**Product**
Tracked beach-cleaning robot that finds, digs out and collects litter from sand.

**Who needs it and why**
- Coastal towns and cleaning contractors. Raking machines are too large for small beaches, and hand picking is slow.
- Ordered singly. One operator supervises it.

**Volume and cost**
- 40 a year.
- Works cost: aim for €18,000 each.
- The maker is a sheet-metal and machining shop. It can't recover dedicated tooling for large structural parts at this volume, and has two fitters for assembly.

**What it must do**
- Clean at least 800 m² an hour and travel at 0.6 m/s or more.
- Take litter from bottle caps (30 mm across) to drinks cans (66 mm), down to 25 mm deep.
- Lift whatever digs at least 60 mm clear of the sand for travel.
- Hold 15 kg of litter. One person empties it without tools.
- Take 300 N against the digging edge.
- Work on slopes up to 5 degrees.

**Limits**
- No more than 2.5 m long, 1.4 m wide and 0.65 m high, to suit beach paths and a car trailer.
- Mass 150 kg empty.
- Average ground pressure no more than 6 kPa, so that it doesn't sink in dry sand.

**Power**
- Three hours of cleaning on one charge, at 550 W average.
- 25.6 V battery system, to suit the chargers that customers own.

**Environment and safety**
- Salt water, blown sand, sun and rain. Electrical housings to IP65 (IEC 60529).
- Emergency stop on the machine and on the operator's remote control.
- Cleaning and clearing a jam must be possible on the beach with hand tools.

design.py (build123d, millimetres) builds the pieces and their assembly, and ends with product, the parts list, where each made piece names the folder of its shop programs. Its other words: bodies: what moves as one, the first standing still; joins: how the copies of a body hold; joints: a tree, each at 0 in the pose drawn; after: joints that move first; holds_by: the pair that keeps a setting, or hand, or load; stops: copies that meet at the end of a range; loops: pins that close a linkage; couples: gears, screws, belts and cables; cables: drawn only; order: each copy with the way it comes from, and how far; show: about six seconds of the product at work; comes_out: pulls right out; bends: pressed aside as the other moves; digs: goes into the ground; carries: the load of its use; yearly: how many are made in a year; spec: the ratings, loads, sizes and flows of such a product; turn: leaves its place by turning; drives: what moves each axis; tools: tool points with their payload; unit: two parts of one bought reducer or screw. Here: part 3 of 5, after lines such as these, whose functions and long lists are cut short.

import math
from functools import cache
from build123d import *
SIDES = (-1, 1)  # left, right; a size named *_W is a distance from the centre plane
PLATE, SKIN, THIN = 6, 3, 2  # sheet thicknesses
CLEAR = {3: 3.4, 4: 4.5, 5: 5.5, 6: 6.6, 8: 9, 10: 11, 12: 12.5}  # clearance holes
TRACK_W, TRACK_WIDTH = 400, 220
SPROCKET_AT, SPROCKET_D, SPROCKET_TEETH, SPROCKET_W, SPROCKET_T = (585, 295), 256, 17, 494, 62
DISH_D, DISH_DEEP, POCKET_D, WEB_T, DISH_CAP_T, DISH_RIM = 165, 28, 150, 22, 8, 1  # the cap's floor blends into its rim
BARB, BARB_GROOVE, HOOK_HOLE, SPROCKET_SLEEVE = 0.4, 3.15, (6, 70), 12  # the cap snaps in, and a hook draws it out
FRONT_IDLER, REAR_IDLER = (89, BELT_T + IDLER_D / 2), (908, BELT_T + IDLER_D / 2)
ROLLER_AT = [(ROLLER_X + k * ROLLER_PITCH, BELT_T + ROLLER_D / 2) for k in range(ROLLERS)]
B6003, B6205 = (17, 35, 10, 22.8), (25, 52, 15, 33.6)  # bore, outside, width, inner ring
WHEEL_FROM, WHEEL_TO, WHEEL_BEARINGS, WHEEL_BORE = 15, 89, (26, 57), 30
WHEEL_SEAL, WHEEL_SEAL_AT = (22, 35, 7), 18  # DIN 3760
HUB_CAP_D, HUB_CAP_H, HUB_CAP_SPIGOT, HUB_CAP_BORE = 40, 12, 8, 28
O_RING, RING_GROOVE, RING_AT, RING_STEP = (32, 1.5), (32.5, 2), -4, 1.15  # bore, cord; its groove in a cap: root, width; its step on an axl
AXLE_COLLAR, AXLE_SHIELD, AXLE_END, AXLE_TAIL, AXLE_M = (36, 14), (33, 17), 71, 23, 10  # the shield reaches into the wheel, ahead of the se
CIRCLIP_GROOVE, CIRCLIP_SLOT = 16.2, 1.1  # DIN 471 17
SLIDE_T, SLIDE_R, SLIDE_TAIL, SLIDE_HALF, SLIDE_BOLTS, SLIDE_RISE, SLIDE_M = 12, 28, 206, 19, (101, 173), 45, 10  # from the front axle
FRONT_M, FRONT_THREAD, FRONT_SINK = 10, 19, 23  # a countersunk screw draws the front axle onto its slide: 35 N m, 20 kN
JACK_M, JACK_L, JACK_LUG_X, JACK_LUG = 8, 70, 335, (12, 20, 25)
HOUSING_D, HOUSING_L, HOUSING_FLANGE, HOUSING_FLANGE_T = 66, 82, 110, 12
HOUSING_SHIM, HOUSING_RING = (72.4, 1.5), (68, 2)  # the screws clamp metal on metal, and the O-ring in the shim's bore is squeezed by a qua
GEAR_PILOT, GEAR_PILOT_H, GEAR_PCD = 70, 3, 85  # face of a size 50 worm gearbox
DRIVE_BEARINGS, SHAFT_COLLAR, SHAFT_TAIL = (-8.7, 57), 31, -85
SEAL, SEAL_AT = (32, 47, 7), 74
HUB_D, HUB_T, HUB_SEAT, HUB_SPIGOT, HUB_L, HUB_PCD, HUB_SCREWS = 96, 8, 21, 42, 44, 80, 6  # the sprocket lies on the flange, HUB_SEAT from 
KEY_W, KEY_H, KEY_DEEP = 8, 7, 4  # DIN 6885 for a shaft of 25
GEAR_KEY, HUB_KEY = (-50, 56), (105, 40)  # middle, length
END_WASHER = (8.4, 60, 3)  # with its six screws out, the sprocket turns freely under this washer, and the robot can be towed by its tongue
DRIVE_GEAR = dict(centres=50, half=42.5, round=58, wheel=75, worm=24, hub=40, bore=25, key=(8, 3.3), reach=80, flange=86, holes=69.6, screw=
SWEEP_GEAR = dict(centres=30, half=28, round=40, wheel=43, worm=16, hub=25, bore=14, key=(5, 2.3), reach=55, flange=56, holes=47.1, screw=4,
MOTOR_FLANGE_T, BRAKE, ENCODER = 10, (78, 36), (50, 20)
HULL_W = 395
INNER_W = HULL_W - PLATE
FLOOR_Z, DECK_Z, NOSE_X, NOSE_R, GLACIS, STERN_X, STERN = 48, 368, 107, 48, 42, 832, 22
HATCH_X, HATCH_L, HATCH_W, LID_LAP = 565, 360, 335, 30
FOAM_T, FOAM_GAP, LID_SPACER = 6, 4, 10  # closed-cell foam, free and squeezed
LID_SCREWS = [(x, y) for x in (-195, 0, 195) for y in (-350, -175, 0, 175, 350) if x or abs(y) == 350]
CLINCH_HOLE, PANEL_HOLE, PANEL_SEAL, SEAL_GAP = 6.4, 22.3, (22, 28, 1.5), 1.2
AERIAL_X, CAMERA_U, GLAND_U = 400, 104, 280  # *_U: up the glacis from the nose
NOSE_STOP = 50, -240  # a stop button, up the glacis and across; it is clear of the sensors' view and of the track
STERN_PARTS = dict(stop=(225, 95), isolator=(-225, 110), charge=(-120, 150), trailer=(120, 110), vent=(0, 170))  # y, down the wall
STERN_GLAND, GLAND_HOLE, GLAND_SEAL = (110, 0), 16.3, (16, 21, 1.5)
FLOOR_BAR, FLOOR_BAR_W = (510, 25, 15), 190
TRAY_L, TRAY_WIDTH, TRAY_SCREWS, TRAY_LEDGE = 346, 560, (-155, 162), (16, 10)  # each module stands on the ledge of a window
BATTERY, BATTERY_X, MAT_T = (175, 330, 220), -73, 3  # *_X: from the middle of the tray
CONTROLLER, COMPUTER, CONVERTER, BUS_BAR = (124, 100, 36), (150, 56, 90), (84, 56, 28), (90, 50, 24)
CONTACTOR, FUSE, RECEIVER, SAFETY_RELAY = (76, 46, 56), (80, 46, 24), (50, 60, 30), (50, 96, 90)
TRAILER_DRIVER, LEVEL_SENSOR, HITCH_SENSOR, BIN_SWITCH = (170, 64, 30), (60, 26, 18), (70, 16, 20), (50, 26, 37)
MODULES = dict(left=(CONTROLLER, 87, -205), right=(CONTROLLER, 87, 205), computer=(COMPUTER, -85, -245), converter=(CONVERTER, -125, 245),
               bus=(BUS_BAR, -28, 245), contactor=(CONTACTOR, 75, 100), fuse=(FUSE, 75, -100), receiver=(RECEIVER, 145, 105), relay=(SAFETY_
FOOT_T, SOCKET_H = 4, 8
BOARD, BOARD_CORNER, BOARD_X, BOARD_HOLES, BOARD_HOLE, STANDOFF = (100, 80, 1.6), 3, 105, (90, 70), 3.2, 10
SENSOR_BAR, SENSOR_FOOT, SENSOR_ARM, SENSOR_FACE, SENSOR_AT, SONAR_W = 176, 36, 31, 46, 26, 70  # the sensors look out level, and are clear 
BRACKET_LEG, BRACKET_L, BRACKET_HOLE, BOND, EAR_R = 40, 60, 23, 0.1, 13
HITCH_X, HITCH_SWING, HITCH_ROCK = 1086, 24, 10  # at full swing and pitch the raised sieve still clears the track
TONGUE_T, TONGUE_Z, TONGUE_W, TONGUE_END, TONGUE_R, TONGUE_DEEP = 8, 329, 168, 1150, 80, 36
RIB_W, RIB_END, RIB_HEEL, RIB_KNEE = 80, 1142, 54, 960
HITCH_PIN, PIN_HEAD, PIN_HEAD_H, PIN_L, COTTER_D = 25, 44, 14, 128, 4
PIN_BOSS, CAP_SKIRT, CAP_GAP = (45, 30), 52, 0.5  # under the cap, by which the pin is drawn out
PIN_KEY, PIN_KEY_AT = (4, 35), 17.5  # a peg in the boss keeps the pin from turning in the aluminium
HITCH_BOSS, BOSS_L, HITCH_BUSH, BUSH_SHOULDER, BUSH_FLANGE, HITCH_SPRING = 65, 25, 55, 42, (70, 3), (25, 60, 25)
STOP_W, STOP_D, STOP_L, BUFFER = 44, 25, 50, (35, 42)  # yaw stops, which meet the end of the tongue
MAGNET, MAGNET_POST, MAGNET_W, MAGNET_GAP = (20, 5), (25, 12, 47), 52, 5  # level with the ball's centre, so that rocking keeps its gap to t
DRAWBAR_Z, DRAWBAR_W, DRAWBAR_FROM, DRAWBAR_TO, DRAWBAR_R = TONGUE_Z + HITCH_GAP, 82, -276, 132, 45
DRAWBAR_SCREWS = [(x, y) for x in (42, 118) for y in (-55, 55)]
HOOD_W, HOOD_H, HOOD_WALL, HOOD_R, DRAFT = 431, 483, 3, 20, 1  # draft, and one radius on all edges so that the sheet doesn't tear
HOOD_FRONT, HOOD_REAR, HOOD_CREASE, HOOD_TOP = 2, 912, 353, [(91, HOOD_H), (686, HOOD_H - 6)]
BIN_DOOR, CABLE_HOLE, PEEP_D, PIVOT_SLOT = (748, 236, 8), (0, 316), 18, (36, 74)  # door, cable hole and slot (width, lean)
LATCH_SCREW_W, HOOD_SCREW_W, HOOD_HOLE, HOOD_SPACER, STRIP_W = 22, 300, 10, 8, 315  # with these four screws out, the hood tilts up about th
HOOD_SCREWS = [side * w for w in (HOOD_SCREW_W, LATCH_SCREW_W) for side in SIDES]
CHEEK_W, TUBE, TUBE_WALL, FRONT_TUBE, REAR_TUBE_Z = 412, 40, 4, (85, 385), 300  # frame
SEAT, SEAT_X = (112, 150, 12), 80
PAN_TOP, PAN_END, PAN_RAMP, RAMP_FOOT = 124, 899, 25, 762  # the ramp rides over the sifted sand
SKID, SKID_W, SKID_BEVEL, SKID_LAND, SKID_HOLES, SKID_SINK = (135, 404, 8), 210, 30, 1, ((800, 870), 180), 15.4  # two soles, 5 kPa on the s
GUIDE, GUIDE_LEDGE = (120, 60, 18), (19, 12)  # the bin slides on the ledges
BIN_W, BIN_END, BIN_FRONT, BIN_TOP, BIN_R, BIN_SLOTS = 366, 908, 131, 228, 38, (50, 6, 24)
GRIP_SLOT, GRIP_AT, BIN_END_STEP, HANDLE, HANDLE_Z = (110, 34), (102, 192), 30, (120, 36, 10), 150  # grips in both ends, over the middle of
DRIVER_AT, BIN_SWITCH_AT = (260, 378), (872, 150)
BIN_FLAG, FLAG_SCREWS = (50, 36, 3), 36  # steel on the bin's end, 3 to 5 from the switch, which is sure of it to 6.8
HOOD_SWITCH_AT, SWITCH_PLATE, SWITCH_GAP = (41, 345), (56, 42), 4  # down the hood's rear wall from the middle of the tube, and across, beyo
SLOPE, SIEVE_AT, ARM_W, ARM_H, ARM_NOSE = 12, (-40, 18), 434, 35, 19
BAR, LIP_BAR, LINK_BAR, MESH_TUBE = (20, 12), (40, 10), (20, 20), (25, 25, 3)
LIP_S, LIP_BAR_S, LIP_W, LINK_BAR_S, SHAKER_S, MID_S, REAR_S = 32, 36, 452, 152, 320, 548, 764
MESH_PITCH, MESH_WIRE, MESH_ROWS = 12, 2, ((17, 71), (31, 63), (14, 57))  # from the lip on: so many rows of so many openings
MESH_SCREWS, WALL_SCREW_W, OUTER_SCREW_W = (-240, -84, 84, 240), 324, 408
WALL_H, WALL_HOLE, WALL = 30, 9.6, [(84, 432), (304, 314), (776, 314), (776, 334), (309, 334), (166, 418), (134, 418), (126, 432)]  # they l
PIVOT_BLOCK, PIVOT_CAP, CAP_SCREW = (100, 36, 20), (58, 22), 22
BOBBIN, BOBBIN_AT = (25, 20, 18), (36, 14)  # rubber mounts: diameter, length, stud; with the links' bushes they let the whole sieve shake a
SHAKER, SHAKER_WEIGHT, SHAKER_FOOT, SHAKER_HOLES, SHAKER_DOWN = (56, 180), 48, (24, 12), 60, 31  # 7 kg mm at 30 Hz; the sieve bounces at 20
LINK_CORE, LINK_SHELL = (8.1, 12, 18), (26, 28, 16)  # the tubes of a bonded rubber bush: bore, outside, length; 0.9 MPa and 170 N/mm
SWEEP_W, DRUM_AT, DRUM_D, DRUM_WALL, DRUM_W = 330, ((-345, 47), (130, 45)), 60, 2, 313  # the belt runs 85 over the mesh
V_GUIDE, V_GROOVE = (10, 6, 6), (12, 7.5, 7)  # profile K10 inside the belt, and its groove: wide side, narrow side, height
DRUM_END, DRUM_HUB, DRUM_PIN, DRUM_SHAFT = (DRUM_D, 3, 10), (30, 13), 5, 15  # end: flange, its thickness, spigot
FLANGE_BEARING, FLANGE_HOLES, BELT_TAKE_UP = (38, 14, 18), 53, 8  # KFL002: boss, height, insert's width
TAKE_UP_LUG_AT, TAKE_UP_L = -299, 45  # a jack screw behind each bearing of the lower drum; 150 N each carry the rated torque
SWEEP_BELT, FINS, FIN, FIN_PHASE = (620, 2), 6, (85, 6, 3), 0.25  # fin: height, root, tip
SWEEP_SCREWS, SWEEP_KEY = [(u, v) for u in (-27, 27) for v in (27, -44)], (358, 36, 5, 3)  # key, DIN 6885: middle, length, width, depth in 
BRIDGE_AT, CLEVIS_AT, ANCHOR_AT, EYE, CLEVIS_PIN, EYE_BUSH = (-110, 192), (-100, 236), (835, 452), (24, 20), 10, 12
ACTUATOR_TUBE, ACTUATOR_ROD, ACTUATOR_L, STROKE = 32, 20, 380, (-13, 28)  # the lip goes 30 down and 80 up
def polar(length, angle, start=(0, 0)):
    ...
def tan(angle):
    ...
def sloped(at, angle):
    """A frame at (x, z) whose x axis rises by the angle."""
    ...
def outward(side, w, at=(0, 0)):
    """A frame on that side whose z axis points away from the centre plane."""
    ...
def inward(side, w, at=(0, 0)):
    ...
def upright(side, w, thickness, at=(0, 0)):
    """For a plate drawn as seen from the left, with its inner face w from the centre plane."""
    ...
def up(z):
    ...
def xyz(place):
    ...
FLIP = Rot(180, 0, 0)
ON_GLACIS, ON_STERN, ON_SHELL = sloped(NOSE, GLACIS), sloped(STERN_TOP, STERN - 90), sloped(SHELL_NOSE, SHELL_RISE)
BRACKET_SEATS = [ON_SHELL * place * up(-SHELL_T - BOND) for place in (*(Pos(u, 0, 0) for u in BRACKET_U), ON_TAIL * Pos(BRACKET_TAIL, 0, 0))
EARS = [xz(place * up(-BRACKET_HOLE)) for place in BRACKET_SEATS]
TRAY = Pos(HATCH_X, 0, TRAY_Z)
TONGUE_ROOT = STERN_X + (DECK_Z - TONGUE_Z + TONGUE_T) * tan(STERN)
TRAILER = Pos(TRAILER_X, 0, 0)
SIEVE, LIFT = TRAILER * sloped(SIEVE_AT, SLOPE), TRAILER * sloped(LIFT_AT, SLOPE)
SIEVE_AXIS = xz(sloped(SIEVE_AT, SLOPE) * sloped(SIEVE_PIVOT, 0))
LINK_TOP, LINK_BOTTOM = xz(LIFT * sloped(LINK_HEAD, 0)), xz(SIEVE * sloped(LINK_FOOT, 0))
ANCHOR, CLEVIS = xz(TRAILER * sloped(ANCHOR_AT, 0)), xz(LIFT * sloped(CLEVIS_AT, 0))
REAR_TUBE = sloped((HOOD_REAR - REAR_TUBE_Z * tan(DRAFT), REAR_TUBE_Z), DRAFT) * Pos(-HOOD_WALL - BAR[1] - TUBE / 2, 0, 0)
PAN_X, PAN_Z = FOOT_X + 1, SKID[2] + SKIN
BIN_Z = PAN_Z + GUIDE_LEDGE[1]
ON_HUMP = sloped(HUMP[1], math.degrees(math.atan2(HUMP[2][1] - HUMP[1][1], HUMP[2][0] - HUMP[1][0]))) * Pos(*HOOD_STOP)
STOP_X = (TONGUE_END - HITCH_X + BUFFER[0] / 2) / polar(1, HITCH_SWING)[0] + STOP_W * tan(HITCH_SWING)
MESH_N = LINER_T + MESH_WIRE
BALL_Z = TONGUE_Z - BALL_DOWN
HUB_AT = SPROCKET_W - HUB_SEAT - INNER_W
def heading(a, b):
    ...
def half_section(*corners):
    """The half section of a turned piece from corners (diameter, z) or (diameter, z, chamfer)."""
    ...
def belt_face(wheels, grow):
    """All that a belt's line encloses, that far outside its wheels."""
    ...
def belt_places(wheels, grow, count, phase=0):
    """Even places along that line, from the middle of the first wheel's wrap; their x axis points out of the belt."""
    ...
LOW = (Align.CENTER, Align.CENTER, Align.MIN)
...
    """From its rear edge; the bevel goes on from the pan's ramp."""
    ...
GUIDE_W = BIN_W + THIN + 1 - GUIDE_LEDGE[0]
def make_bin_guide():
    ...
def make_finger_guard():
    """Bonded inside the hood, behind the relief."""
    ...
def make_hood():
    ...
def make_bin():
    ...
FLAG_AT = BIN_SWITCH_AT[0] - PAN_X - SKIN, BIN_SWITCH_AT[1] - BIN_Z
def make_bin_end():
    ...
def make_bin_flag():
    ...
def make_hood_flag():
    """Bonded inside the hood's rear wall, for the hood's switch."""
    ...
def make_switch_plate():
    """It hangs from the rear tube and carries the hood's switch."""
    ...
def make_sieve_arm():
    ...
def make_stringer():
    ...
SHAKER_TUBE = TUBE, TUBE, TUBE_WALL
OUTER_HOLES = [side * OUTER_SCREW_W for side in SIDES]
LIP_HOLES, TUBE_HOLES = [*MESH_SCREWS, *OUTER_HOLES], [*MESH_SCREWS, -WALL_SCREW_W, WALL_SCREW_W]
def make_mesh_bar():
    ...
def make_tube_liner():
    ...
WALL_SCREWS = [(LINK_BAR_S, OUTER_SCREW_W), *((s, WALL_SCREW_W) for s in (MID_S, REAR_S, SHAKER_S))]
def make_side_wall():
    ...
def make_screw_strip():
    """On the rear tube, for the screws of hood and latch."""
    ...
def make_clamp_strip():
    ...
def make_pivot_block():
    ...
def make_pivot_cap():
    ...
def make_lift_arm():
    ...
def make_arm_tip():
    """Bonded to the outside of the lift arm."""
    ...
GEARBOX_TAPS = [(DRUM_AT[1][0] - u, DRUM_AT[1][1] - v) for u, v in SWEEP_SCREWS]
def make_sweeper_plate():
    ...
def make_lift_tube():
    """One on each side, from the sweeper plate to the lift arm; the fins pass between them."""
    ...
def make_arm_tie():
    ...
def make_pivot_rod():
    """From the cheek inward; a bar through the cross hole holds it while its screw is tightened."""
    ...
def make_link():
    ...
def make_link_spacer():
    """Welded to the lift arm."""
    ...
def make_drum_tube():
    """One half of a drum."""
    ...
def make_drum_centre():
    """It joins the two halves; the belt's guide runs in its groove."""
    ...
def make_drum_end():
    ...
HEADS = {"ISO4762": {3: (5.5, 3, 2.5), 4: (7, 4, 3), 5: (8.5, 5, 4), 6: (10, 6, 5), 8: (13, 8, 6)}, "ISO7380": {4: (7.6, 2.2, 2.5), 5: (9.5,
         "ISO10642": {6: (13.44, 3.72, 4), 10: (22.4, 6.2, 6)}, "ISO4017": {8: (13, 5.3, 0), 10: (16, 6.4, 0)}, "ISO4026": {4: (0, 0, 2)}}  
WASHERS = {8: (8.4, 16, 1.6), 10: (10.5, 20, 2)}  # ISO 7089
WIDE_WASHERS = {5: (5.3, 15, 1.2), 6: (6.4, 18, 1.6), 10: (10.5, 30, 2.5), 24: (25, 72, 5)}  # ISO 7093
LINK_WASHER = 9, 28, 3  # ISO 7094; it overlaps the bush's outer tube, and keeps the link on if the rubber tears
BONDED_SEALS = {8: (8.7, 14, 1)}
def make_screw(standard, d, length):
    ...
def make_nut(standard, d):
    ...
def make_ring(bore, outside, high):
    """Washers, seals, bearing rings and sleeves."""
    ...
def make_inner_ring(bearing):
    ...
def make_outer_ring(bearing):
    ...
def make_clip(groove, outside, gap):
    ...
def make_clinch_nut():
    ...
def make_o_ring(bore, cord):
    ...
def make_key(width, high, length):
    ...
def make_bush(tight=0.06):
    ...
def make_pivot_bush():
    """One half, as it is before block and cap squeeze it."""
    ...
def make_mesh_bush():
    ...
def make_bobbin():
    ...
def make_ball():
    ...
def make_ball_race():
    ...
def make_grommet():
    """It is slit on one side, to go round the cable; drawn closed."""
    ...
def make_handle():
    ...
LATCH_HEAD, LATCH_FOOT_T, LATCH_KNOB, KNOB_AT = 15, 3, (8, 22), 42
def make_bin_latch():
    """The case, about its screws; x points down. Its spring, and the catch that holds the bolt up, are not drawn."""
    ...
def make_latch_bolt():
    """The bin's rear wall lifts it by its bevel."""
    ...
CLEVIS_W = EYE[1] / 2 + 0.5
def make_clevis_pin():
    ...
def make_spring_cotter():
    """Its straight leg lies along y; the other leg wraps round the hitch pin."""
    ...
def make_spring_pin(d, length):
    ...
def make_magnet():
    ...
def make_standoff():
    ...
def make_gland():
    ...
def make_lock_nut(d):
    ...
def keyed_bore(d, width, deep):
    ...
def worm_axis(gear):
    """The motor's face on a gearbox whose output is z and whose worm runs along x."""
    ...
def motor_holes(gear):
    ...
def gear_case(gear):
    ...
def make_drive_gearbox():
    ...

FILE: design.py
def make_sweeper_gearbox():
    with BuildPart() as case:
        add(gear_case(SWEEP_GEAR))
        with BuildSketch():
            with Locations(*SWEEP_SCREWS):
                Circle(5.8)
        extrude(amount=SWEEP_GEAR["half"], both=True)
        Hole(SWEEP_GEAR["hub"] / 2 + 0.1)
        with Locations(*SWEEP_SCREWS):
            Hole(CLEAR[6] / 2)
    return case.part


def make_worm_wheel(gear):
    with BuildPart() as wheel:
        Cylinder(gear["hub"] / 2, 2 * gear["half"] - 1)
        Cylinder(gear["wheel"] / 2, gear["worm"] - 2.4)
        extrude(keyed_bore(gear["bore"], *gear["key"]), amount=gear["half"], both=True, mode=CUT)
    return wheel.part


def make_worm(gear):
    with BuildPart() as worm:
        with Locations(up(-2.6)):
            Cylinder(gear["worm"] / 2, gear["reach"] + gear["round"] - 10.7, align=HIGH)
        extrude(keyed_bore(gear["shaft"], gear["shaft"] / 3, gear["shaft"] / 6), amount=-32, mode=CUT)
    return worm.part


def make_motor(gear):
    with BuildPart() as motor:
        with BuildSketch():
            RectangleRounded(gear["flange"], gear["flange"], 4)
            with Locations(*motor_holes(gear)):
                Circle(CLEAR[gear["screw"]] / 2, mode=CUT)
        extrude(amount=MOTOR_FLANGE_T)
        Cylinder(gear["motor"] / 2, gear["length"], align=LOW)
        Cylinder(gear["pilot"] / 2 - 0.03, 2, align=HIGH)
        with Locations((0, gear["motor"] / 2, gear["length"] - 22)):
            Box(24, 2 * SOCKET_H, 24)
        with Locations(up(14)):
            Cylinder(0.3 * gear["motor"] + 0.5, gear["length"] - 28, align=LOW, mode=CUT)
        Hole(gear["shaft"] / 2 + 0.05)
    return motor.part


def make_rotor(gear):
    with BuildPart() as rotor:
        Cylinder(gear["shaft"] / 2, gear["length"] + gear["tail"], align=LOW)
        extrude(keyed_bore(gear["shaft"] - 0.02, gear["shaft"] / 3, gear["shaft"] / 7), amount=-28)
        with Locations(up(14.2)):
            Cylinder(0.3 * gear["motor"], gear["length"] - 28.4, align=LOW)
    return rotor.part


def make_end_unit(size, shaft, through):
    """A brake or an encoder on the motor's tail, with its socket."""
    with BuildPart() as unit:
        Cylinder(size[0] / 2, size[1], align=LOW)
        with Locations((0, size[0] / 2, size[1] / 2)):
            Box(14, 2 * SOCKET_H, 12)
        Hole(shaft / 2 + 0.1, size[1] if through else size[1] - 4)
    return unit.part


ACTUATOR_SPAN = math.dist(ANCHOR, CLEVIS)


def make_actuator():
    """Along x from its rear eye; the motor lies at +y."""
    with BuildPart() as case:
        with BuildSketch(Plane.XZ):
            SlotCenterPoint((8, 0), (0, 0), EYE[0])
        extrude(amount=EYE[1] / 2, both=True)
        with BuildSketch(Plane.YZ.offset(24)):
            SlotCenterPoint((22, 0), (0, 0), ACTUATOR_TUBE + 6)
        extrude(amount=40)
        with Locations(Plane.YZ.offset(24)):
            Cylinder(ACTUATOR_TUBE / 2, ACTUATOR_L - 24, align=LOW)
            with Locations((44, 0)):
                Cylinder(ACTUATOR_TUBE / 2 + 2, 125, align=LOW)
        with Locations(Plane.YZ.offset(ACTUATOR_L)):
            Hole(ACTUATOR_ROD / 2 + 0.1, 200)
        with Locations(Plane.XZ):
            Hole(EYE_BUSH / 2)
    return case.part


def make_actuator_rod():
    with BuildPart() as rod:
        with BuildSketch(Plane.XZ):
            Circle(EYE[0] / 2)
            Rectangle(20, 16, align=(Align.MAX, Align.CENTER))
        extrude(amount=EYE[1] / 2, both=True)
        with Locations(Plane.YZ.offset(-19)):
            Cylinder(ACTUATOR_ROD / 2, ACTUATOR_SPAN - 19 - (ACTUATOR_L - 200) - 35, align=HIGH)
        with Locations(Plane.XZ):
            Hole(EYE_BUSH / 2)
    return rod.part


SHAKER_RISE, SHAKER_TAPS = SHAKER[0] / 2 + 16, [Pos(0, side * SHAKER_HOLES) * FLIP for side in SIDES]


def make_shaker():
    """Its foot lies on z = 0; the shaft runs along y."""
    d, length = SHAKER
    with BuildPart() as shaker:
        Box(SHAKER_FOOT[0], 2 * SHAKER_HOLES + 24, SHAKER_FOOT[1], align=LOW)
        Box(SHAKER_FOOT[0], 60, SHAKER_RISE, align=LOW)
        with Locations(Plane.XZ * Pos(0, SHAKER_RISE)):
            Cylinder(d / 2, length + 8)
            Cylinder(d / 2 - 10, 50.4, mode=CUT)
            Cylinder(8 / 2 + 0.05, length, mode=CUT)
            with Locations(*(up(side * (length - SHAKER_WEIGHT) / 2) for side in SIDES)):
                Cylinder(d / 2 - 2, SHAKER_WEIGHT + 4, mode=CUT)  # under the covers of the weights
        with Locations(*SHAKER_TAPS):
            Hole(8 / 2, SHAKER_FOOT[1])
        with Locations(up(SHAKER_RISE + d / 2)):
            Hole(1, 11)  # for the leads
    return shaker.part


def make_shaker_rotor():
    with BuildPart() as rotor:
        Cylinder(8 / 2, SHAKER[1])
        Cylinder(SHAKER[0] / 2 - 10.5, 50)
        for side in SIDES:
            with BuildSketch(Plane.XY.offset(side * (SHAKER[1] - SHAKER_WEIGHT) / 2)):
                Circle(SHAKER[0] / 2 - 4)
                Rectangle(SHAKER[0], SHAKER[0], align=(Align.CENTER, Align.MIN), mode=CUT)
                Circle(8)
            extrude(amount=SHAKER_WEIGHT / 2, both=True)
    return rotor.part


def make_flange_bearing():
    with BuildPart() as housing:
        with BuildSketch():
            SlotCenterToCenter(FLANGE_HOLES, 14, rotation=90)
            with GridLocations(0, FLANGE_HOLES, 1, 2):
                Circle(7 / 2, mode=CUT)
        extrude(amount=PLATE)
        Cylinder(FLANGE_BEARING[0] / 2, FLANGE_BEARING[1] - 2, align=LOW)
        Hole(24.2 / 2)
        with Locations(up(3)):
            Cylinder(28.2 / 2, 6, align=LOW, mode=CUT)
    return housing.part


SET_SCREW_AT = FLANGE_BEARING[2] - 3


def make_bearing_insert():
    with BuildPart() as insert:
        revolve(half_section((DRUM_SHAFT, 1), (24, 1), (24, 3.1), (28, 3.1), (28, 8.9), (24, 8.9), (24, FLANGE_BEARING[2]), (DRUM_SHAFT, FLANGE_BEARING[2])), Axis.Z)
        with Locations(Plane.YZ.offset(12) * Pos(0, SET_SCREW_AT)):
            Hole(4 / 2, 6)
    return insert.part


DRUMS = [(*at, DRUM_D / 2) for at in DRUM_AT[::-1]]


def make_sweeper_belt():
    wide, narrow, high = V_GUIDE
    with BuildPart() as belt:
        with BuildSketch():
            add(belt_face(DRUMS, SWEEP_BELT[1]))
            with Locations(*belt_places(DRUMS, SWEEP_BELT[1], FINS, FIN_PHASE)):
                Polygon((-1, -FIN[1] / 2), (FIN[0], -FIN[2] / 2), (FIN[0], FIN[2] / 2), (-1, FIN[1] / 2), align=None)
            add(belt_face(DRUMS, 0), mode=CUT)
        extrude(amount=SWEEP_BELT[0] / 2, both=True)
        with BuildSketch():
            add(belt_face(DRUMS, 0))
            add(belt_face(DRUMS, -high), mode=CUT)
        extrude(amount=wide / 2, both=True)
        for side in SIDES:
            for grow, z in ((-high, narrow / 2), (0, wide / 2)):
                with BuildSketch(Plane.XY.offset(side * z)):
                    add(belt_face(DRUMS, grow))
            loft(ruled=True, mode=CUT)
    return belt.part


def make_mesh():
    """Pre-crimped wire, whose crimps hold the pitch that the screws are set out on; drawn as a flat grid."""
    opening = MESH_PITCH - MESH_WIRE
    cell = Wire.make_rect(opening, opening)
    across, edge, s = [], [], -(MESH_PITCH + MESH_WIRE) / 2
    for rows, count in MESH_ROWS:
        across += [count] * rows
        half, end = (count * MESH_PITCH + MESH_WIRE) / 2, (len(across) - 0.5) * MESH_PITCH + MESH_WIRE / 2
        edge, s = edge + [(s, -half), (end, -half)], end
    cells = [cell.moved(Pos(i * MESH_PITCH, (k - (count - 1) / 2) * MESH_PITCH)) for i, count in enumerate(across) for k in range(count)]
    rim = Wire.make_polygon(edge + [(x, -y) for x, y in edge[::-1]])
    return Solid.extrude(Face(rim, cells), (0, 0, MESH_WIRE))


# Bought: electrics

TERMINALS = [(60, side * 110) for side in SIDES]


def make_battery():
    with BuildPart() as battery:
        with BuildSketch():
            RectangleRounded(*BATTERY[:2], 8)
        extrude(amount=BATTERY[2])
        with Locations(*((x, y, BATTERY[2]) for x, y in TERMINALS)):
            Cylinder(11, SOCKET_H, align=LOW)
    return battery.part


@cache
def make_module(size, fins=0, sockets=True):
    """A boxed unit on a foot, with a strip of keyed sockets along its top; a sensor has a lead in its side."""
    length, width, high = size
    with BuildPart() as module:
        with BuildSketch():
            RectangleRounded(length, width, 3)
            with Locations(*module_holes(size)):
                Circle(CLEAR[4] / 2, mode=CUT)
        extrude(amount=FOOT_T)
        with BuildSketch():
            RectangleRounded(length - 24, width, 3)
        extrude(amount=high)
        with Locations(up(high)):
            if sockets:
                Box(length - 30, 14 if fins else width - 16, SOCKET_H, align=LOW)
            for k in range(fins):
                with GridLocations(0, width - 6 - 12 * k, 1, 2):
                    Box(length - 30, 2, 6, align=LOW)
    return module.part


def make_panel_part(*outside, behind):
    """A unit with an M22 thread: its corners (diameter, z) outside the panel, and its length behind it."""
    with BuildPart() as part:
        revolve(half_section((0, -behind), (19, -behind), (19, -12), (22, -12), (22, 0), *outside, (0, outside[-1][1])), Axis.Z)
    return part.part


def make_stop_button():
    return make_panel_part((30, 0), (30, 12), (20, 12), (20, 20), (40, 20), (40, 28), (28, 34), behind=40)


def make_isolator():
    with BuildPart() as isolator:
        add(make_panel_part((44, 0), (44, 8), (26, 12), behind=40))
        with Locations(up(12)):
            Box(46, 9, 16, align=LOW)
    return isolator.part


def make_socket():
    with BuildPart() as socket:
        add(make_panel_part((30, 0), (30, 4), (24, 4), (24, 16), behind=24))
        with BuildSketch(Plane.XY.offset(16)):
            add(keyed_bore(17, 3, 1.5))
        extrude(amount=-12, mode=CUT)
    return socket.part


def make_plug():
    with BuildPart() as plug:
        revolve(half_section((0, 0), (24, 0), (24, -9), (30, -9), (30, 16), (20, 20), (15, 38), (0, 38)), Axis.Z)
        extrude(keyed_bore(16.8, 2.8, 1.4), amount=-11)
    return plug.part


def make_vent():
    return make_panel_part((28, 0), (28, 7, 2), behind=14)


def make_aerial():
    return make_panel_part((36, 0), (36, 8), (16, 14), (16, 110), (70, 110), (70, 124), (44, 136), behind=20)


def make_camera():
    """Its lens barrel is at -z."""
    with BuildPart() as camera:
        add(make_panel_part((30, 0), (30, 2), behind=14))
        with BuildSketch(Plane.XY.offset(2)):
            RectangleRounded(32, 36, 4)
        extrude(amount=30)
    return camera.part


def make_sonar():
    return make_panel_part((28, 0), (28, 26, 2), behind=14)


def make_grip_trim():
    """A strip that is pushed over the edge of a grip slot, drawn as a closed ring."""
    length, width = GRIP_SLOT
    with BuildPart() as trim:
        for z, thickness, lap in ((-2, 2, 3), (0, THIN, 0), (THIN, 2, 3)):
            with BuildSketch(Plane.XY.offset(z)):
                SlotOverall(length + lap, width + lap)
                SlotOverall(length - 6, width - 6, mode=CUT)
            extrude(amount=thickness)
    return trim.part


# Where the copies stand; the left one comes first

FRONT_AXLES = [outward(side, HULL_W, FRONT_IDLER) for side in SIDES]
ROLLER_AXLES = [outward(side, HULL_W, at) for side in SIDES for at in ROLLER_AT]
IDLER_AXLES = [outward(side, HULL_W, REAR_IDLER) for side in SIDES] + FRONT_AXLES
AXLES = ROLLER_AXLES + IDLER_AXLES
FIXED_AXLES = AXLES[:-len(FRONT_AXLES)]
SLIDE_Z = FRONT_IDLER[1] + SLIDE_RISE
SLIDE_SCREWS = [outward(side, HULL_W + SLIDE_T, (FRONT_IDLER[0] + x, SLIDE_Z)) for side in SIDES for x in SLIDE_BOLTS]
AXLE_NUTS = [axle * FLIP * up(PLATE + WIDE_WASHERS[AXLE_M][2]) for axle in FIXED_AXLES]
JACKS = [Pos(JACK_LUG_X + JACK_LUG[0] / 2, side * (HULL_W + JACK_LUG[1] / 2), SLIDE_Z) for side in SIDES]
DRIVES = [outward(side, INNER_W, SPROCKET_AT) for side in SIDES]
SHAFTS = [drive * Rot(0, 0, -side * SPROCKET_TURN) for side, drive in zip(SIDES, DRIVES)]
SPROCKETS = [shaft * up(HUB_AT + HUB_SEAT) for shaft in SHAFTS]
GEARBOXES = [outward(-1, -side * (INNER_W - HOUSING_FLANGE_T - DRIVE_GEAR["half"]), SPROCKET_AT) for side in SIDES]
MOTORS = [gearbox * worm_axis(DRIVE_GEAR) for gearbox in GEARBOXES]
DRIVE_BOLTS = [drive * Pos(*polar(GEAR_PCD / 2, 45 + 90 * k), PLATE) for drive in DRIVES for k in range(4)]
HUB_BOLTS = [sprocket * Pos(*polar(HUB_PCD / 2, 30 + 360 / HUB_SCREWS * k), WEB_T) for sprocket in SPROCKETS for k in range(HUB_SCREWS)]
LID = Pos(HATCH_X, 0, DECK_Z + FOAM_GAP)
BATTERY_AT = Pos(HATCH_X + BATTERY_X, 0, FLOOR_Z + SKIN + MAT_T)
ON_TRAY = {name: TRAY * Pos(x, y) for name, (size, x, y) in MODULES.items()}
PANEL = {name: ON_STERN * Pos(down, y, SEAL_GAP) for name, (y, down) in STERN_PARTS.items()}
AERIAL = Pos(AERIAL_X + 20, 0, DECK_Z + FOAM_GAP + SKIN + SEAL_GAP)
GLANDS = [ON_GLACIS * Pos(GLAND_U, 0, SEAL_GAP), ON_STERN * Pos(*STERN_GLAND, SEAL_GAP)]
HOOD_GROMMET = TRAILER * Pos(HOOD_FRONT + CABLE_HOLE[1] * tan(DRAFT), *CABLE_HOLE) * Rot(0, DRAFT - 90, 0)
HOOD_BUTTON = TRAILER * ON_HUMP
NOSE_BUTTON = ON_GLACIS * Pos(*NOSE_STOP, SEAL_GAP)
GLAND_NUTS = [place * up(-SKIN - SEAL_GAP) * FLIP for place in GLANDS]
EYES = [ON_GLACIS * Pos(CAMERA_U, 0) * ON_SENSOR_FACE * Pos(0, y, SKIN) for y in (0, -SONAR_W, SONAR_W)]

PANEL_NUTS = [place * up(-t) * FLIP for place, t in (*((p, SKIN + SEAL_GAP) for p in PANEL.values()), *((p, SKIN) for p in EYES), (AERIAL, SKIN + SEAL_GAP), (HOOD_BUTTON, HOOD_WALL), (NOSE_BUTTON, SKIN + SEAL_GAP))]
SHELL_BRACKETS = [seat * Pos(0, side * (HULL_W + SKIN)) * Rot(0, 0, side * 90) for side in SIDES for seat in BRACKET_SEATS]
HITCH = Pos(HITCH_X, 0, 0)
PIN = HITCH * up(DRAWBAR_Z + TONGUE_T + PIN_BOSS[1])
STOPS = [HITCH * Pos(STOP_X, side * STOP_W, DRAWBAR_Z) for side in SIDES]
RIBS = [upright(side, RIB_W, PLATE, (TONGUE_ROOT, TONGUE_Z - TONGUE_T)) for side in SIDES]
HITCH_SENSOR_AT = HITCH * Pos(0, HITCH_SENSOR_W, TONGUE_Z - TONGUE_T) * FLIP
POST = HITCH * Pos(0, MAGNET_W - MAGNET_POST[1] / 2, DRAWBAR_Z)
GUARDS = [TRAILER * Pos(0, side * (HOOD_W - HOOD_WALL)) * Rot(side * DRAFT, 0, 0) * upright(side, -THIN - BOND, THIN) for side in SIDES]
REAR_FACE = TRAILER * REAR_TUBE * Pos(TUBE / 2 + BAR[1], 0, 0) * Rot(0, 90, 0)
LEVEL_AT = TRAILER * REAR_TUBE * up(-TUBE / 2) * FLIP * Rot(0, 0, 90)
DRIVER, SWITCH = (TRAILER * inward(1, CHEEK_W, at) for at in (DRIVER_AT, BIN_SWITCH_AT))
LATCH = REAR_FACE * up(HOOD_WALL)
HOOD_FLAG = REAR_FACE * Pos(*HOOD_SWITCH_AT, -BOND - BIN_FLAG[2]) * Rot(0, 0, 90)
HOOD_SWITCH = HOOD_FLAG * up(-SWITCH_GAP - BIN_SWITCH[2])
SKID_BOLTS = [TRAILER * Pos(x, y, (SKID_SINK - HEADS["ISO10642"][6][0]) / 2) * FLIP for x, y in SKID_SCREWS]
SKID_WASHERS = [TRAILER * Pos(x, y, PAN_Z + GUIDE[2] * (abs(y) > GUIDE_W)) for x, y in SKID_SCREWS]
BIN_AT = TRAILER * Pos(PAN_X + SKIN, 0, BIN_Z)
BIN_ENDS = [BIN_AT * upright(side, BIN_W, THIN) for side in SIDES]
HANDLE_AT = TRAILER * Pos(BIN_END, 0, HANDLE_Z) * Rot(0, 90, 0)
PIVOTS = [TRAILER * upright(side, CHEEK_W - BOBBIN[1] - PIVOT_BLOCK[2], PIVOT_BLOCK[2], SIEVE_AXIS) for side in SIDES]
BOBBINS = [TRAILER * outward(side, CHEEK_W - BOBBIN[1], at) for side in SIDES for at in BLOCK_SCREWS]
TUBES_S = MID_S, REAR_S, SHAKER_S
STRIP_SCREWS = [SIEVE * Pos(s, y, MESH_N + THIN) for s in TUBES_S for y in MESH_SCREWS]
WALL_N = MESH_N + WIDE_WASHERS[5][2]
WALL_FEET = [SIEVE * Pos(s, side * w, WALL_N) for s, w in WALL_SCREWS for side in SIDES]
WALL_WASHERS = [place * up(WALL_H) for place in WALL_FEET]
MESH_BUSHES = [SIEVE * Pos(s, y, -section[1]) * FLIP for s, section, holes in ((LIP_S, LIP_BAR, LIP_HOLES), (LINK_BAR_S, LINK_BAR, OUTER_HOLES), (MID_S, MESH_TUBE, TUBE_HOLES),
                                                                              (REAR_S, MESH_TUBE, TUBE_HOLES), (SHAKER_S, SHAKER_TUBE, TUBE_HOLES)) for y in holes]
LINKS = [outward(side, ARM_W + PLATE, at) for side in SIDES for at in (LINK_TOP, LINK_BOTTOM)]
CORE_AT = LINK_WASHER[2]
SHELL_AT, CORE_END = CORE_AT + (LINK_CORE[2] - LINK_SHELL[2]) / 2, CORE_AT + LINK_CORE[2]
DRUM_AXES = [LIFT * outward(1, 0, at) * Rot(0, 0, -90) for at in DRUM_AT]
DRUM_ENDS = [axis * (FLIP if side < 0 else up(0)) * up(DRUM_W) for axis in DRUM_AXES for side in SIDES]
DRUM_BEARINGS = [LIFT * outward(side, SWEEP_W + PLATE, DRUM_AT[k]) for k, side in ((0, -1), (0, 1), (1, -1))]
INSERTS = [bearing * Rot(0, 0, 180) for bearing in DRUM_BEARINGS]
TAKE_UPS = [LIFT * Pos(TAKE_UP_LUG_AT, side * (SWEEP_W + PLATE + JACK_LUG[1] / 2), DRUM_AT[0][1]) for side in SIDES]
TAKE_UP_HEAD = DRUM_AT[0][0] + FLANGE_BEARING[0] / 2 + HEADS["ISO4017"][JACK_M][1] - TAKE_UP_LUG_AT
SWEEP_GEAR_W = SWEEP_W + PLATE + SWEEP_GEAR["half"]
SWEEP_GEARBOX = LIFT * outward(-1, -SWEEP_GEAR_W, DRUM_AT[1]) * Rot(0, 0, 180)
SWEEP_MOTOR = SWEEP_GEARBOX * worm_axis(SWEEP_GEAR) * Rot(0, 0, 180)
BEARING_BOLTS = [bearing * Pos(0, side * FLANGE_HOLES / 2) for bearing in DRUM_BEARINGS for side in SIDES]
GEARBOX_BOLTS = [LIFT * outward(1, SWEEP_W + PLATE, at) for at in GEARBOX_TAPS]
ACTUATOR = sloped(ANCHOR, heading(ANCHOR, CLEVIS))
CLEVIS_PINS = [outward(-1, CLEVIS_W + PLATE, at) for at in (ANCHOR, CLEVIS)]
SHAKER_AT = SIEVE * Pos(SHAKER_S + TUBE / 2, 0, -SHAKER_DOWN) * Rot(0, 90, 0)

if __name__ == "__main__":
    hull_side, floor_bar, jack_lug, tension_pad, tongue_rib, bracket = make_hull_side(), make_floor_bar(), make_jack_lug(), make_tension_pad(), make_tongue_rib(), make_bracket()
    stub_axle, roller, idler, hub_cap, circlip = make_stub_axle(), make_roller(), make_idler(), make_hub_cap(), make_clip(CIRCLIP_GROOVE, 22, 3)
    front_axle, o_ring, floor_rib, stern_frame, gland, grip_trim = make_front_axle(), make_o_ring(*O_RING), make_floor_rib(), make_stern_frame(), make_gland(), make_grip_trim()
    housing, drive_shaft, seal_sleeve, hub, sprocket, sprocket_cap = make_bearing_housing(), make_drive_shaft(), make_seal_sleeve(), make_sprocket_hub(), make_sprocket(), make_sprocket_cap()
    gearbox, worm_wheel, worm, motor, rotor = make_drive_gearbox(), make_worm_wheel(DRIVE_GEAR), make_worm(DRIVE_GEAR), make_motor(DRIVE_GEAR), make_rotor(DRIVE_GEAR)
    brake, encoder = make_end_unit(BRAKE, DRIVE_GEAR["shaft"], True), make_end_unit(ENCODER, DRIVE_GEAR["shaft"], False)
    gear_key, hub_key = (make_key(KEY_W, KEY_H, key[1]) for key in (GEAR_KEY, HUB_KEY))
    clinch_nut, standoff, sonar, socket, stop_button = make_clinch_nut(), make_standoff(), make_sonar(), make_socket(), make_stop_button()
    cheek, anchor_lug, skid, bin_end, pivot_block, pivot_cap = make_cheek(), make_anchor_lug(), make_skid(), make_bin_end(), make_pivot_block(), make_pivot_cap()
    sieve_arm, stringer, mesh_bar, clamp_strip, tube_liner, side_wall = make_sieve_arm(), make_stringer(), make_mesh_bar(), make_clamp_strip(), make_tube_liner(), make_side_wall()
    pivot_bush, stop_stud, bin_guide, bobbin, mesh_bush = make_pivot_bush(), make_stop_stud(), make_bin_guide(), make_bobbin(), make_mesh_bush()
    lift_tube, pivot_rod, drum_centre, finger_guard, housing_ring = make_lift_tube(), make_pivot_rod(), make_drum_centre(), make_finger_guard(), make_o_ring(*HOUSING_RING)
    lift_arm, sweeper_plate, clevis_lug, link, link_spacer, bush = make_lift_arm(), make_sweeper_plate(), make_clevis_lug(), make_link(), make_link_spacer(), make_bush()
    drum_tube, drum_end, spring_pin, flange_bearing, insert = make_drum_tube(), make_drum_end(), make_spring_pin(DRUM_PIN, DRUM_HUB[0]), make_flange_bearing(), make_bearing_insert()
    housing_shim, arm_tie, arm_tip, clevis_pin, e_clip = make_housing_shim(), make_arm_tie(), make_arm_tip(), make_clevis_pin(), make_clip(8, 16, 6.5)
    assembly = Compound(children=[
        *[upright(side, INNER_W, PLATE) * hull_side for side in SIDES],  # Hull side
        Location() * make_hull_belly(),  # Hull belly-1
        Location() * make_hull_deck(),  # Hull deck-1
        *[Location(Plane.YZ.offset(HATCH_X + side * (FLOOR_BAR[0] + PLATE) / 2 - PLATE / 2)) * Pos(0, FLOOR_Z + SKIN) * floor_rib for side in SIDES],  # Floor rib
        *[upright(side, RIB_W, PLATE) * stern_frame for side in SIDES],  # Stern frame
        *[TRAY * Pos(0, side * FLOOR_BAR_W, -PLATE) * floor_bar for side in SIDES],  # Floor bar
        *[jack * jack_lug for jack in JACKS],  # Jack lug
        *[outward(side, INNER_W, (FRONT_IDLER[0] + sum(SLIDE_BOLTS) / 2, SLIDE_Z)) * tension_pad for side in SIDES],  # Tension pad
        HITCH * up(TONGUE_Z - TONGUE_T) * make_tongue(),  # Tongue-1
        HITCH * up(TONGUE_Z - (TONGUE_T + TONGUE_DEEP) / 2) * Rot(90, 0, 0) * make_tongue_rim(),  # Tongue rim-1
        *[place * tongue_rib for place in RIBS],  # Tongue rib
        HITCH * up(TONGUE_Z - TONGUE_T - BOSS_L) * make_hitch_boss(),  # Hitch boss-1
        HITCH * up(TONGUE_Z) * make_hitch_bush(),  # Hitch bush-1
        HITCH * up(BALL_Z) * make_ball_race(),  # Hitch race-1
        HITCH * up(BALL_Z) * make_ball(),  # Hitch ball-1
        *[Pos(HATCH_X + x, y, DECK_Z - SKIN) * FLIP * clinch_nut for x, y in LID_SCREWS],  # Lid clinch nut
        *[ON_GLACIS * Pos(u, y, -SKIN) * FLIP * clinch_nut for u, y in SENSOR_SCREWS],  # Sensor clinch nut
        *[axle * stub_axle for axle in FIXED_AXLES],  # Stub axle
        *[axle * up(RING_STEP / 2) * o_ring for axle in FIXED_AXLES],  # Axle ring
        *[axle * front_axle for axle in FRONT_AXLES],  # Front axle
        *[axle * FLIP * up(PLATE) * make_ring(*WIDE_WASHERS[AXLE_M]) for axle in FIXED_AXLES],  # Axle washer
        *[place * make_nut("ISO7040", AXLE_M) for place in AXLE_NUTS],  # Axle nut
        upright(-1, HULL_W, SLIDE_T, FRONT_IDLER) * make_left_slide(),  # Left idler slide-1
        upright(1, HULL_W, SLIDE_T, FRONT_IDLER) * make_right_slide(),  # Right idler slide-1
        *[axle * up((FRONT_SINK - HEADS["ISO10642"][FRONT_M][0]) / 2) * FLIP * make_screw("ISO10642", FRONT_M, 25) for axle in FRONT_AXLES],  # Front axle screw
        *[place * make_ring(*WASHERS[SLIDE_M]) for place in SLIDE_SCREWS],  # Slide washer
        *[place * up(WASHERS[SLIDE_M][2]) * make_screw("ISO4017", SLIDE_M, 35) for place in SLIDE_SCREWS],  # Slide screw
        *[Pos(FRONT_IDLER[0] + SLIDE_TAIL + HEADS["ISO4017"][JACK_M][1], *xyz(jack)[1:]) * Rot(0, -90, 0) * make_screw("ISO4017", JACK_M, JACK_L) for jack in JACKS],  # Jack screw
        *[jack * Rot(0, side * 90, 0) * up(JACK_LUG[0] / 2) * make_nut("ISO4032", JACK_M) for jack in JACKS for side in SIDES],  # Jack nut
        *[axle * roller for axle in ROLLER_AXLES],  # Roller
        *[axle * idler for axle in IDLER_AXLES],  # Idler
        *[axle * up(z) * make_inner_ring(B6003) for axle in AXLES for z in WHEEL_BEARINGS],  # Wheel bearing inner
        *[axle * up(z) * make_outer_ring(B6003) for axle in AXLES for z in WHEEL_BEARINGS],  # Wheel bearing outer
        *[axle * up(WHEEL_SEAL_AT) * make_ring(*WHEEL_SEAL) for axle in AXLES],  # Wheel seal
        *[axle * up(CIRCLIP_AT + 0.05) * circlip for axle in AXLES],  # Circlip
        *[axle * up(WHEEL_TO - HUB_CAP_H) * hub_cap for axle in AXLES],  # Hub cap
        *[axle * up(WHEEL_TO - HUB_CAP_H + RING_AT) * o_ring for axle in AXLES],  # Cap ring
        *[drive * housing for drive in DRIVES],  # Bearing housing
        *[drive * up(-HOUSING_SHIM[1]) * housing_shim for drive in DRIVES],  # Housing shim
        *[drive * up(-HOUSING_SHIM[1] / 2) * housing_ring for drive in DRIVES],  # Housing ring
        *[drive * up(z) * make_inner_ring(B6205) for drive in DRIVES for z in DRIVE_BEARINGS],  # Drive bearing inner
        *[drive * up(z) * make_outer_ring(B6205) for drive in DRIVES for z in DRIVE_BEARINGS],  # Drive bearing outer
        *[drive * up(SEAL_AT) * make_ring(SEAL[0], SEAL[1] + 0.08, SEAL[2]) for drive in DRIVES],  # Shaft seal
        *[shaft * drive_shaft for shaft in SHAFTS],  # Drive shaft
        *[shaft * Pos(B6205[0] / 2 - KEY_DEEP, 0, GEAR_KEY[0]) * gear_key for shaft in SHAFTS],  # Gearbox key
        *[shaft * Pos(B6205[0] / 2 - KEY_DEEP, 0, HUB_KEY[0]) * hub_key for shaft in SHAFTS],  # Hub key
        *[shaft * up(DRIVE_BEARINGS[1] + B6205[2]) * seal_sleeve for shaft in SHAFTS],  # Seal sleeve
        *[shaft * up(HUB_AT) * hub for shaft in SHAFTS],  # Sprocket hub
        *[shaft * up(HUB_AT + HUB_L) * make_ring(*END_WASHER) for shaft in SHAFTS],  # End washer
        *[shaft * up(HUB_AT + HUB_L + END_WASHER[2]) * make_screw("ISO4762", 8, 20) for shaft in SHAFTS],  # End screw
        *[place * sprocket for place in SPROCKETS],  # Sprocket
        *[place * up(-WEB_T) * make_ring(WASHERS[8][0], SPROCKET_SLEEVE - 0.1, WEB_T) for place in HUB_BOLTS],  # Sprocket spacer
        *[place * make_ring(*WASHERS[8]) for place in HUB_BOLTS],  # Sprocket washer
        *[place * up(WASHERS[8][2]) * make_screw("ISO4762", 8, 35) for place in HUB_BOLTS],  # Sprocket screw
        *[place * up(SPROCKET_T - DISH_DEEP) * sprocket_cap for place in SPROCKETS],  # Sprocket cap
        *[place * gearbox for place in GEARBOXES],  # Drive gearbox
        *[place * Rot(0, 0, SPROCKET_TURN) * worm_wheel for place in GEARBOXES],  # Drive worm wheel
        *[place * worm for place in MOTORS],  # Drive worm
        *[place * motor for place in MOTORS],  # Drive motor
        *[place * rotor for place in MOTORS],  # Drive rotor
        *[place * up(DRIVE_GEAR["length"]) * brake for place in MOTORS],  # Drive brake
        *[place * up(DRIVE_GEAR["length"] + BRAKE[1]) * encoder for place in MOTORS],  # Drive encoder
        *[place * Pos(x, y, MOTOR_FLANGE_T) * make_screw("ISO4762", 5, 20) for place in MOTORS for x, y in motor_holes(DRIVE_GEAR)],  # Motor screw
        *[place * make_ring(*BONDED_SEALS[8]) for place in DRIVE_BOLTS],  # Screw seal
        *[place * up(BONDED_SEALS[8][2]) * make_screw("ISO4762", 8, 30) for place in DRIVE_BOLTS],  # Drive screw
        upright(-1, TRACK_W, TRACK_WIDTH) * make_left_track(),  # Left track-1
        upright(1, TRACK_W, TRACK_WIDTH) * make_right_track(),  # Right track-1
        TRAY * up(-PLATE) * make_tray(),  # Tray-1
        *[TRAY * Pos(x, side * FLOOR_BAR_W) * make_screw("ISO4762", 6, 16) for x in TRAY_SCREWS for side in SIDES],  # Tray screw
        BATTERY_AT * up(-MAT_T) * make_battery_mat(),  # Battery mat-1
        BATTERY_AT * make_battery(),  # Battery-1
        BATTERY_AT * up(BATTERY[2] + FOAM_GAP - FOAM_T) * make_strap_pad(),  # Strap pad-1
        TRAY * Pos(BATTERY_X, 0) * Rot(0, 0, 90) * make_battery_strap(),  # Battery strap-1
        *[TRAY * Pos(BATTERY_X, side * FLOOR_BAR_W, SKIN) * make_screw("ISO4762", 6, 20) for side in SIDES],  # Strap screw
        *[ON_TRAY[name] * make_module(CONTROLLER, 5) for name in ("left", "right")],  # Drive controller
        ON_TRAY["computer"] * make_module(COMPUTER, 3),  # Vision computer-1
        ON_TRAY["converter"] * make_module(CONVERTER, 3),  # Converter-1
        ON_TRAY["bus"] * make_module(BUS_BAR),  # Distribution block-1
        ON_TRAY["contactor"] * make_module(CONTACTOR),  # Contactor-1
        ON_TRAY["fuse"] * make_module(FUSE),  # Main fuse-1
        ON_TRAY["receiver"] * make_module(RECEIVER),  # Radio stop receiver-1
        ON_TRAY["relay"] * make_module(SAFETY_RELAY),  # Safety relay-1
        *[TRAY * Pos(x, y, FOOT_T) * make_screw("ISO4762", 4, 10) for x, y in MODULE_SCREWS],  # Module screw
        *[TRAY * Pos(x, y) * standoff for x, y in BOARD_SCREWS],  # Board standoff
        TRAY * Pos(BOARD_X, 0, STANDOFF) * make_control_board(),  # Control board-1
        *[TRAY * Pos(x, y, STANDOFF + BOARD[2]) * make_screw("ISO4762", 3, 6) for x, y in BOARD_SCREWS],  # Board screw
        *[place * stop_button for place in (PANEL["stop"], HOOD_BUTTON, NOSE_BUTTON)],  # Emergency stop button
        PANEL["isolator"] * make_isolator(),  # Isolator switch-1
        PANEL["charge"] * socket,  # Charging socket-1
        PANEL["trailer"] * socket,  # Trailer socket-1
        PANEL["trailer"] * up(16) * make_plug(),  # Trailer plug-1
        PANEL["vent"] * make_vent(),  # Vent-1
        EYES[0] * make_camera(),  # Camera-1
        *[place * sonar for place in EYES[1:]],  # Obstacle sensor
        AERIAL * make_aerial(),  # Aerial-1
        *[place * up(-SEAL_GAP) * make_ring(*PANEL_SEAL) for place in (*PANEL.values(), AERIAL, NOSE_BUTTON)],  # Panel seal
        *[place * make_lock_nut(22) for place in PANEL_NUTS],  # Panel nut
        *[place * gland for place in GLANDS],  # Sensor gland
        *[place * up(-SEAL_GAP) * make_ring(*GLAND_SEAL) for place in GLANDS],  # Gland seal
        *[place * make_lock_nut(16) for place in GLAND_NUTS],  # Gland nut
        ON_GLACIS * Pos(CAMERA_U, 0) * make_sensor_bracket(),  # Sensor bracket-1
        *[ON_GLACIS * Pos(u, y, SKIN) * make_screw("ISO7380", 5, 12) for u, y in SENSOR_SCREWS],  # Sensor screw
        LID * up(-FOAM_T) * make_lid_gasket(),  # Lid gasket-1
        *[LID * Pos(x, y, -FOAM_GAP) * make_ring(5.3, LID_SPACER, FOAM_GAP) for x, y in LID_SCREWS],  # Lid spacer
        LID * make_lid(),  # Lid-1
        *[LID * Pos(x, y, SKIN) * make_screw("ISO7380", 5, 16) for x, y in LID_SCREWS],  # Lid screw
        ON_SHELL * make_shell(),  # Shell-1
        ON_SHELL * up(BOND) * make_blister(),  # Blister-1
        *[place * bracket for place in SHELL_BRACKETS],  # Shell bracket
        *[outward(side, HULL_W + SKIN, ear) * make_screw("ISO7380", 6, 10) for side in SIDES for ear in EARS],  # Shell screw
        HITCH_SENSOR_AT * make_module(HITCH_SENSOR, sockets=False),  # Hitch angle sensor-1
        *[HITCH_SENSOR_AT * Pos(x, y, FOOT_T) * make_screw("ISO4762", 4, 10) for x, y in module_holes(HITCH_SENSOR)],  # Hitch sensor screw
        PIN * make_hitch_pin(),  # Hitch pin-1
        PIN * up(-CAP_SEAT) * make_pin_cap(),  # Pin cap-1
        PIN * up(SPRING_AT) * make_ring(*HITCH_SPRING),  # Hitch spring-1
        PIN * up(COTTER_AT + COTTER_D / 2) * make_ring(*WIDE_WASHERS[24]),  # Hitch washer-1
        PIN * up(COTTER_AT) * make_spring_cotter(),  # Spring cotter-1
        TRAILER * up(DRAWBAR_Z) * make_drawbar(),  # Drawbar-1
        PIN * up(-PIN_BOSS[1]) * make_pin_boss(),  # Pin boss-1
        PIN * Pos(PIN_KEY_AT, 0, PIN_KEY[1] / 2 - PIN_BOSS[1]) * make_spring_pin(*PIN_KEY),  # Boss peg-1
        *[place * stop_stud for place in STOPS],  # Stop stud
        *[place * up(-STOP_L) * make_ring(0.97 * STOP_D, *BUFFER) for place in STOPS],  # Stop buffer
        HITCH * up(DRAWBAR_Z) * make_ball_boss(),  # Ball boss-1
        POST * make_magnet_post(),  # Magnet post-1
        POST * ON_POST * up(-MAGNET_POCKET[1]) * make_magnet(),  # Hitch magnet-1
        *[TRAILER * Pos(x, y, DRAWBAR_Z) * FLIP * make_screw("ISO4762", 8, 20) for x, y in DRAWBAR_SCREWS],  # Drawbar screw
        *[TRAILER * upright(side, CHEEK_W, PLATE) * cheek for side in SIDES],  # Cheek
        TRAILER * sloped(FRONT_TUBE, 0) * make_front_tube(),  # Front tube-1
        TRAILER * REAR_TUBE * make_rear_tube(),  # Rear tube-1
        REAR_FACE * make_screw_strip(),  # Screw strip-1
        HOOD_SWITCH * up(-PLATE) * make_switch_plate(),  # Switch plate-1
        TRAILER * Pos(SEAT_X, 0, DRAWBAR_Z + TONGUE_T) * make_drawbar_seat(),  # Drawbar seat-1
        *[TRAILER * REAR_TUBE * upright(side, CLEVIS_W, PLATE, (0, TUBE / 2)) * anchor_lug for side in SIDES],  # Anchor lug
        TRAILER * Pos(PAN_X, 0, SKID[2]) * make_skid_pan(),  # Skid pan-1

        *[TRAILER * Pos(PAN_END, side * SKID_W) * skid for side in SIDES],  # Skid
        *[TRAILER * Pos(sum(SKID_HOLES[0]) / 2, side * GUIDE_W, PAN_Z) * Rot(0, 0, 90 - side * 90) * bin_guide for side in SIDES],  # Bin guide
        *[place * make_screw("ISO10642", 6, 20) for place in SKID_BOLTS[:4]],  # Skid screw
        *[place * make_screw("ISO10642", 6, 40) for place in SKID_BOLTS[4:]],  # Guide screw
        *[place * make_ring(*WIDE_WASHERS[6]) for place in SKID_WASHERS],  # Skid washer
        *[place * up(WIDE_WASHERS[6][2]) * make_nut("ISO7040", 6) for place in SKID_WASHERS],  # Skid nut
        TRAILER * make_hood(),  # Hood-1
        *[place * finger_guard for place in GUARDS],  # Finger guard
        *[REAR_FACE * Pos(0, y) * make_ring(6.2, HOOD_SPACER, HOOD_WALL) for y in HOOD_SCREWS],  # Hood spacer
        *[LATCH * Pos(0, y) * make_ring(*WIDE_WASHERS[6]) for y in HOOD_SCREWS[:2]],  # Hood washer
        *[LATCH * Pos(0, y, t) * make_screw("ISO7380", 6, 16) for y, t in zip(HOOD_SCREWS, 2 * [WIDE_WASHERS[6][2]] + 2 * [LATCH_FOOT_T])],  # Hood screw
        HOOD_GROMMET * make_grommet(),  # Hood grommet-1
        HOOD_FLAG * make_hood_flag(),  # Hood flag-1
        BIN_AT * make_bin(),  # Bin-1
        *[place * bin_end for place in BIN_ENDS],  # Bin end
        BIN_AT * outward(1, BIN_W + THIN, FLAG_AT) * make_bin_flag(),  # Bin flag-1
        *[BIN_AT * inward(1, BIN_W, FLAG_AT) * Pos(side * FLAG_SCREWS / 2, 0) * make_screw("ISO7380", 4, 6) for side in SIDES],  # Flag screw
        *[place * Pos(GRIP_AT[0], GRIP_AT[1] - BIN_Z) * grip_trim for place in BIN_ENDS],  # Grip trim
        HANDLE_AT * make_handle(),  # Bin handle-1
        *[HANDLE_AT * Pos(0, side * HANDLE[0] / 2, -THIN) * FLIP * make_screw("ISO7380", 5, 10) for side in SIDES],  # Handle screw
        LATCH * make_bin_latch(),  # Bin latch-1
        LATCH * make_latch_bolt(),  # Latch bolt-1
        SWITCH * make_module(BIN_SWITCH, sockets=False),  # Bin switch-1
        *[SWITCH * Pos(x, y, FOOT_T) * make_screw("ISO4762", 4, 10) for x, y in module_holes(BIN_SWITCH)],  # Switch screw
        HOOD_SWITCH * make_module(BIN_SWITCH, sockets=False),  # Hood switch-1
        *[HOOD_SWITCH * Pos(x, y, FOOT_T) * make_screw("ISO4762", 4, 10) for x, y in module_holes(BIN_SWITCH)],  # Hood switch screw
        DRIVER * make_module(TRAILER_DRIVER, 3),  # Trailer driver-1
        *[DRIVER * Pos(x, y, FOOT_T) * make_screw("ISO4762", 4, 10) for x, y in module_holes(TRAILER_DRIVER)],  # Driver screw
        LEVEL_AT * make_module(LEVEL_SENSOR, sockets=False),  # Bin level sensor-1
        *[LEVEL_AT * Pos(x, y, FOOT_T) * make_screw("ISO4762", 4, 10) for x, y in module_holes(LEVEL_SENSOR)],  # Level sensor screw
        *[place * pivot_block for place in PIVOTS],  # Pivot block
        *[place * bobbin for place in BOBBINS],  # Rubber mount
        *[place * up(BOBBIN[1] + PLATE) * make_screw("ISO7380", 6, 12) for place in BOBBINS],  # Block screw
        *[place * Rot(0, 0, 180) * pivot_cap for place in PIVOTS],  # Pivot cap
        *[place * Rot(0, 0, turn) * pivot_bush for turn in (0, 180) for place in PIVOTS],  # Pivot bush
        *[place * Pos(x * CAP_SCREW, -PIVOT_CAP[1], PIVOT_BLOCK[2] / 2) * Rot(90, 0, 0) * make_screw("ISO4762", 5, 40) for place in PIVOTS for x in SIDES],  # Cap screw
        *[SIEVE * upright(side, ARM_W, PLATE) * sieve_arm for side in SIDES],  # Sieve arm
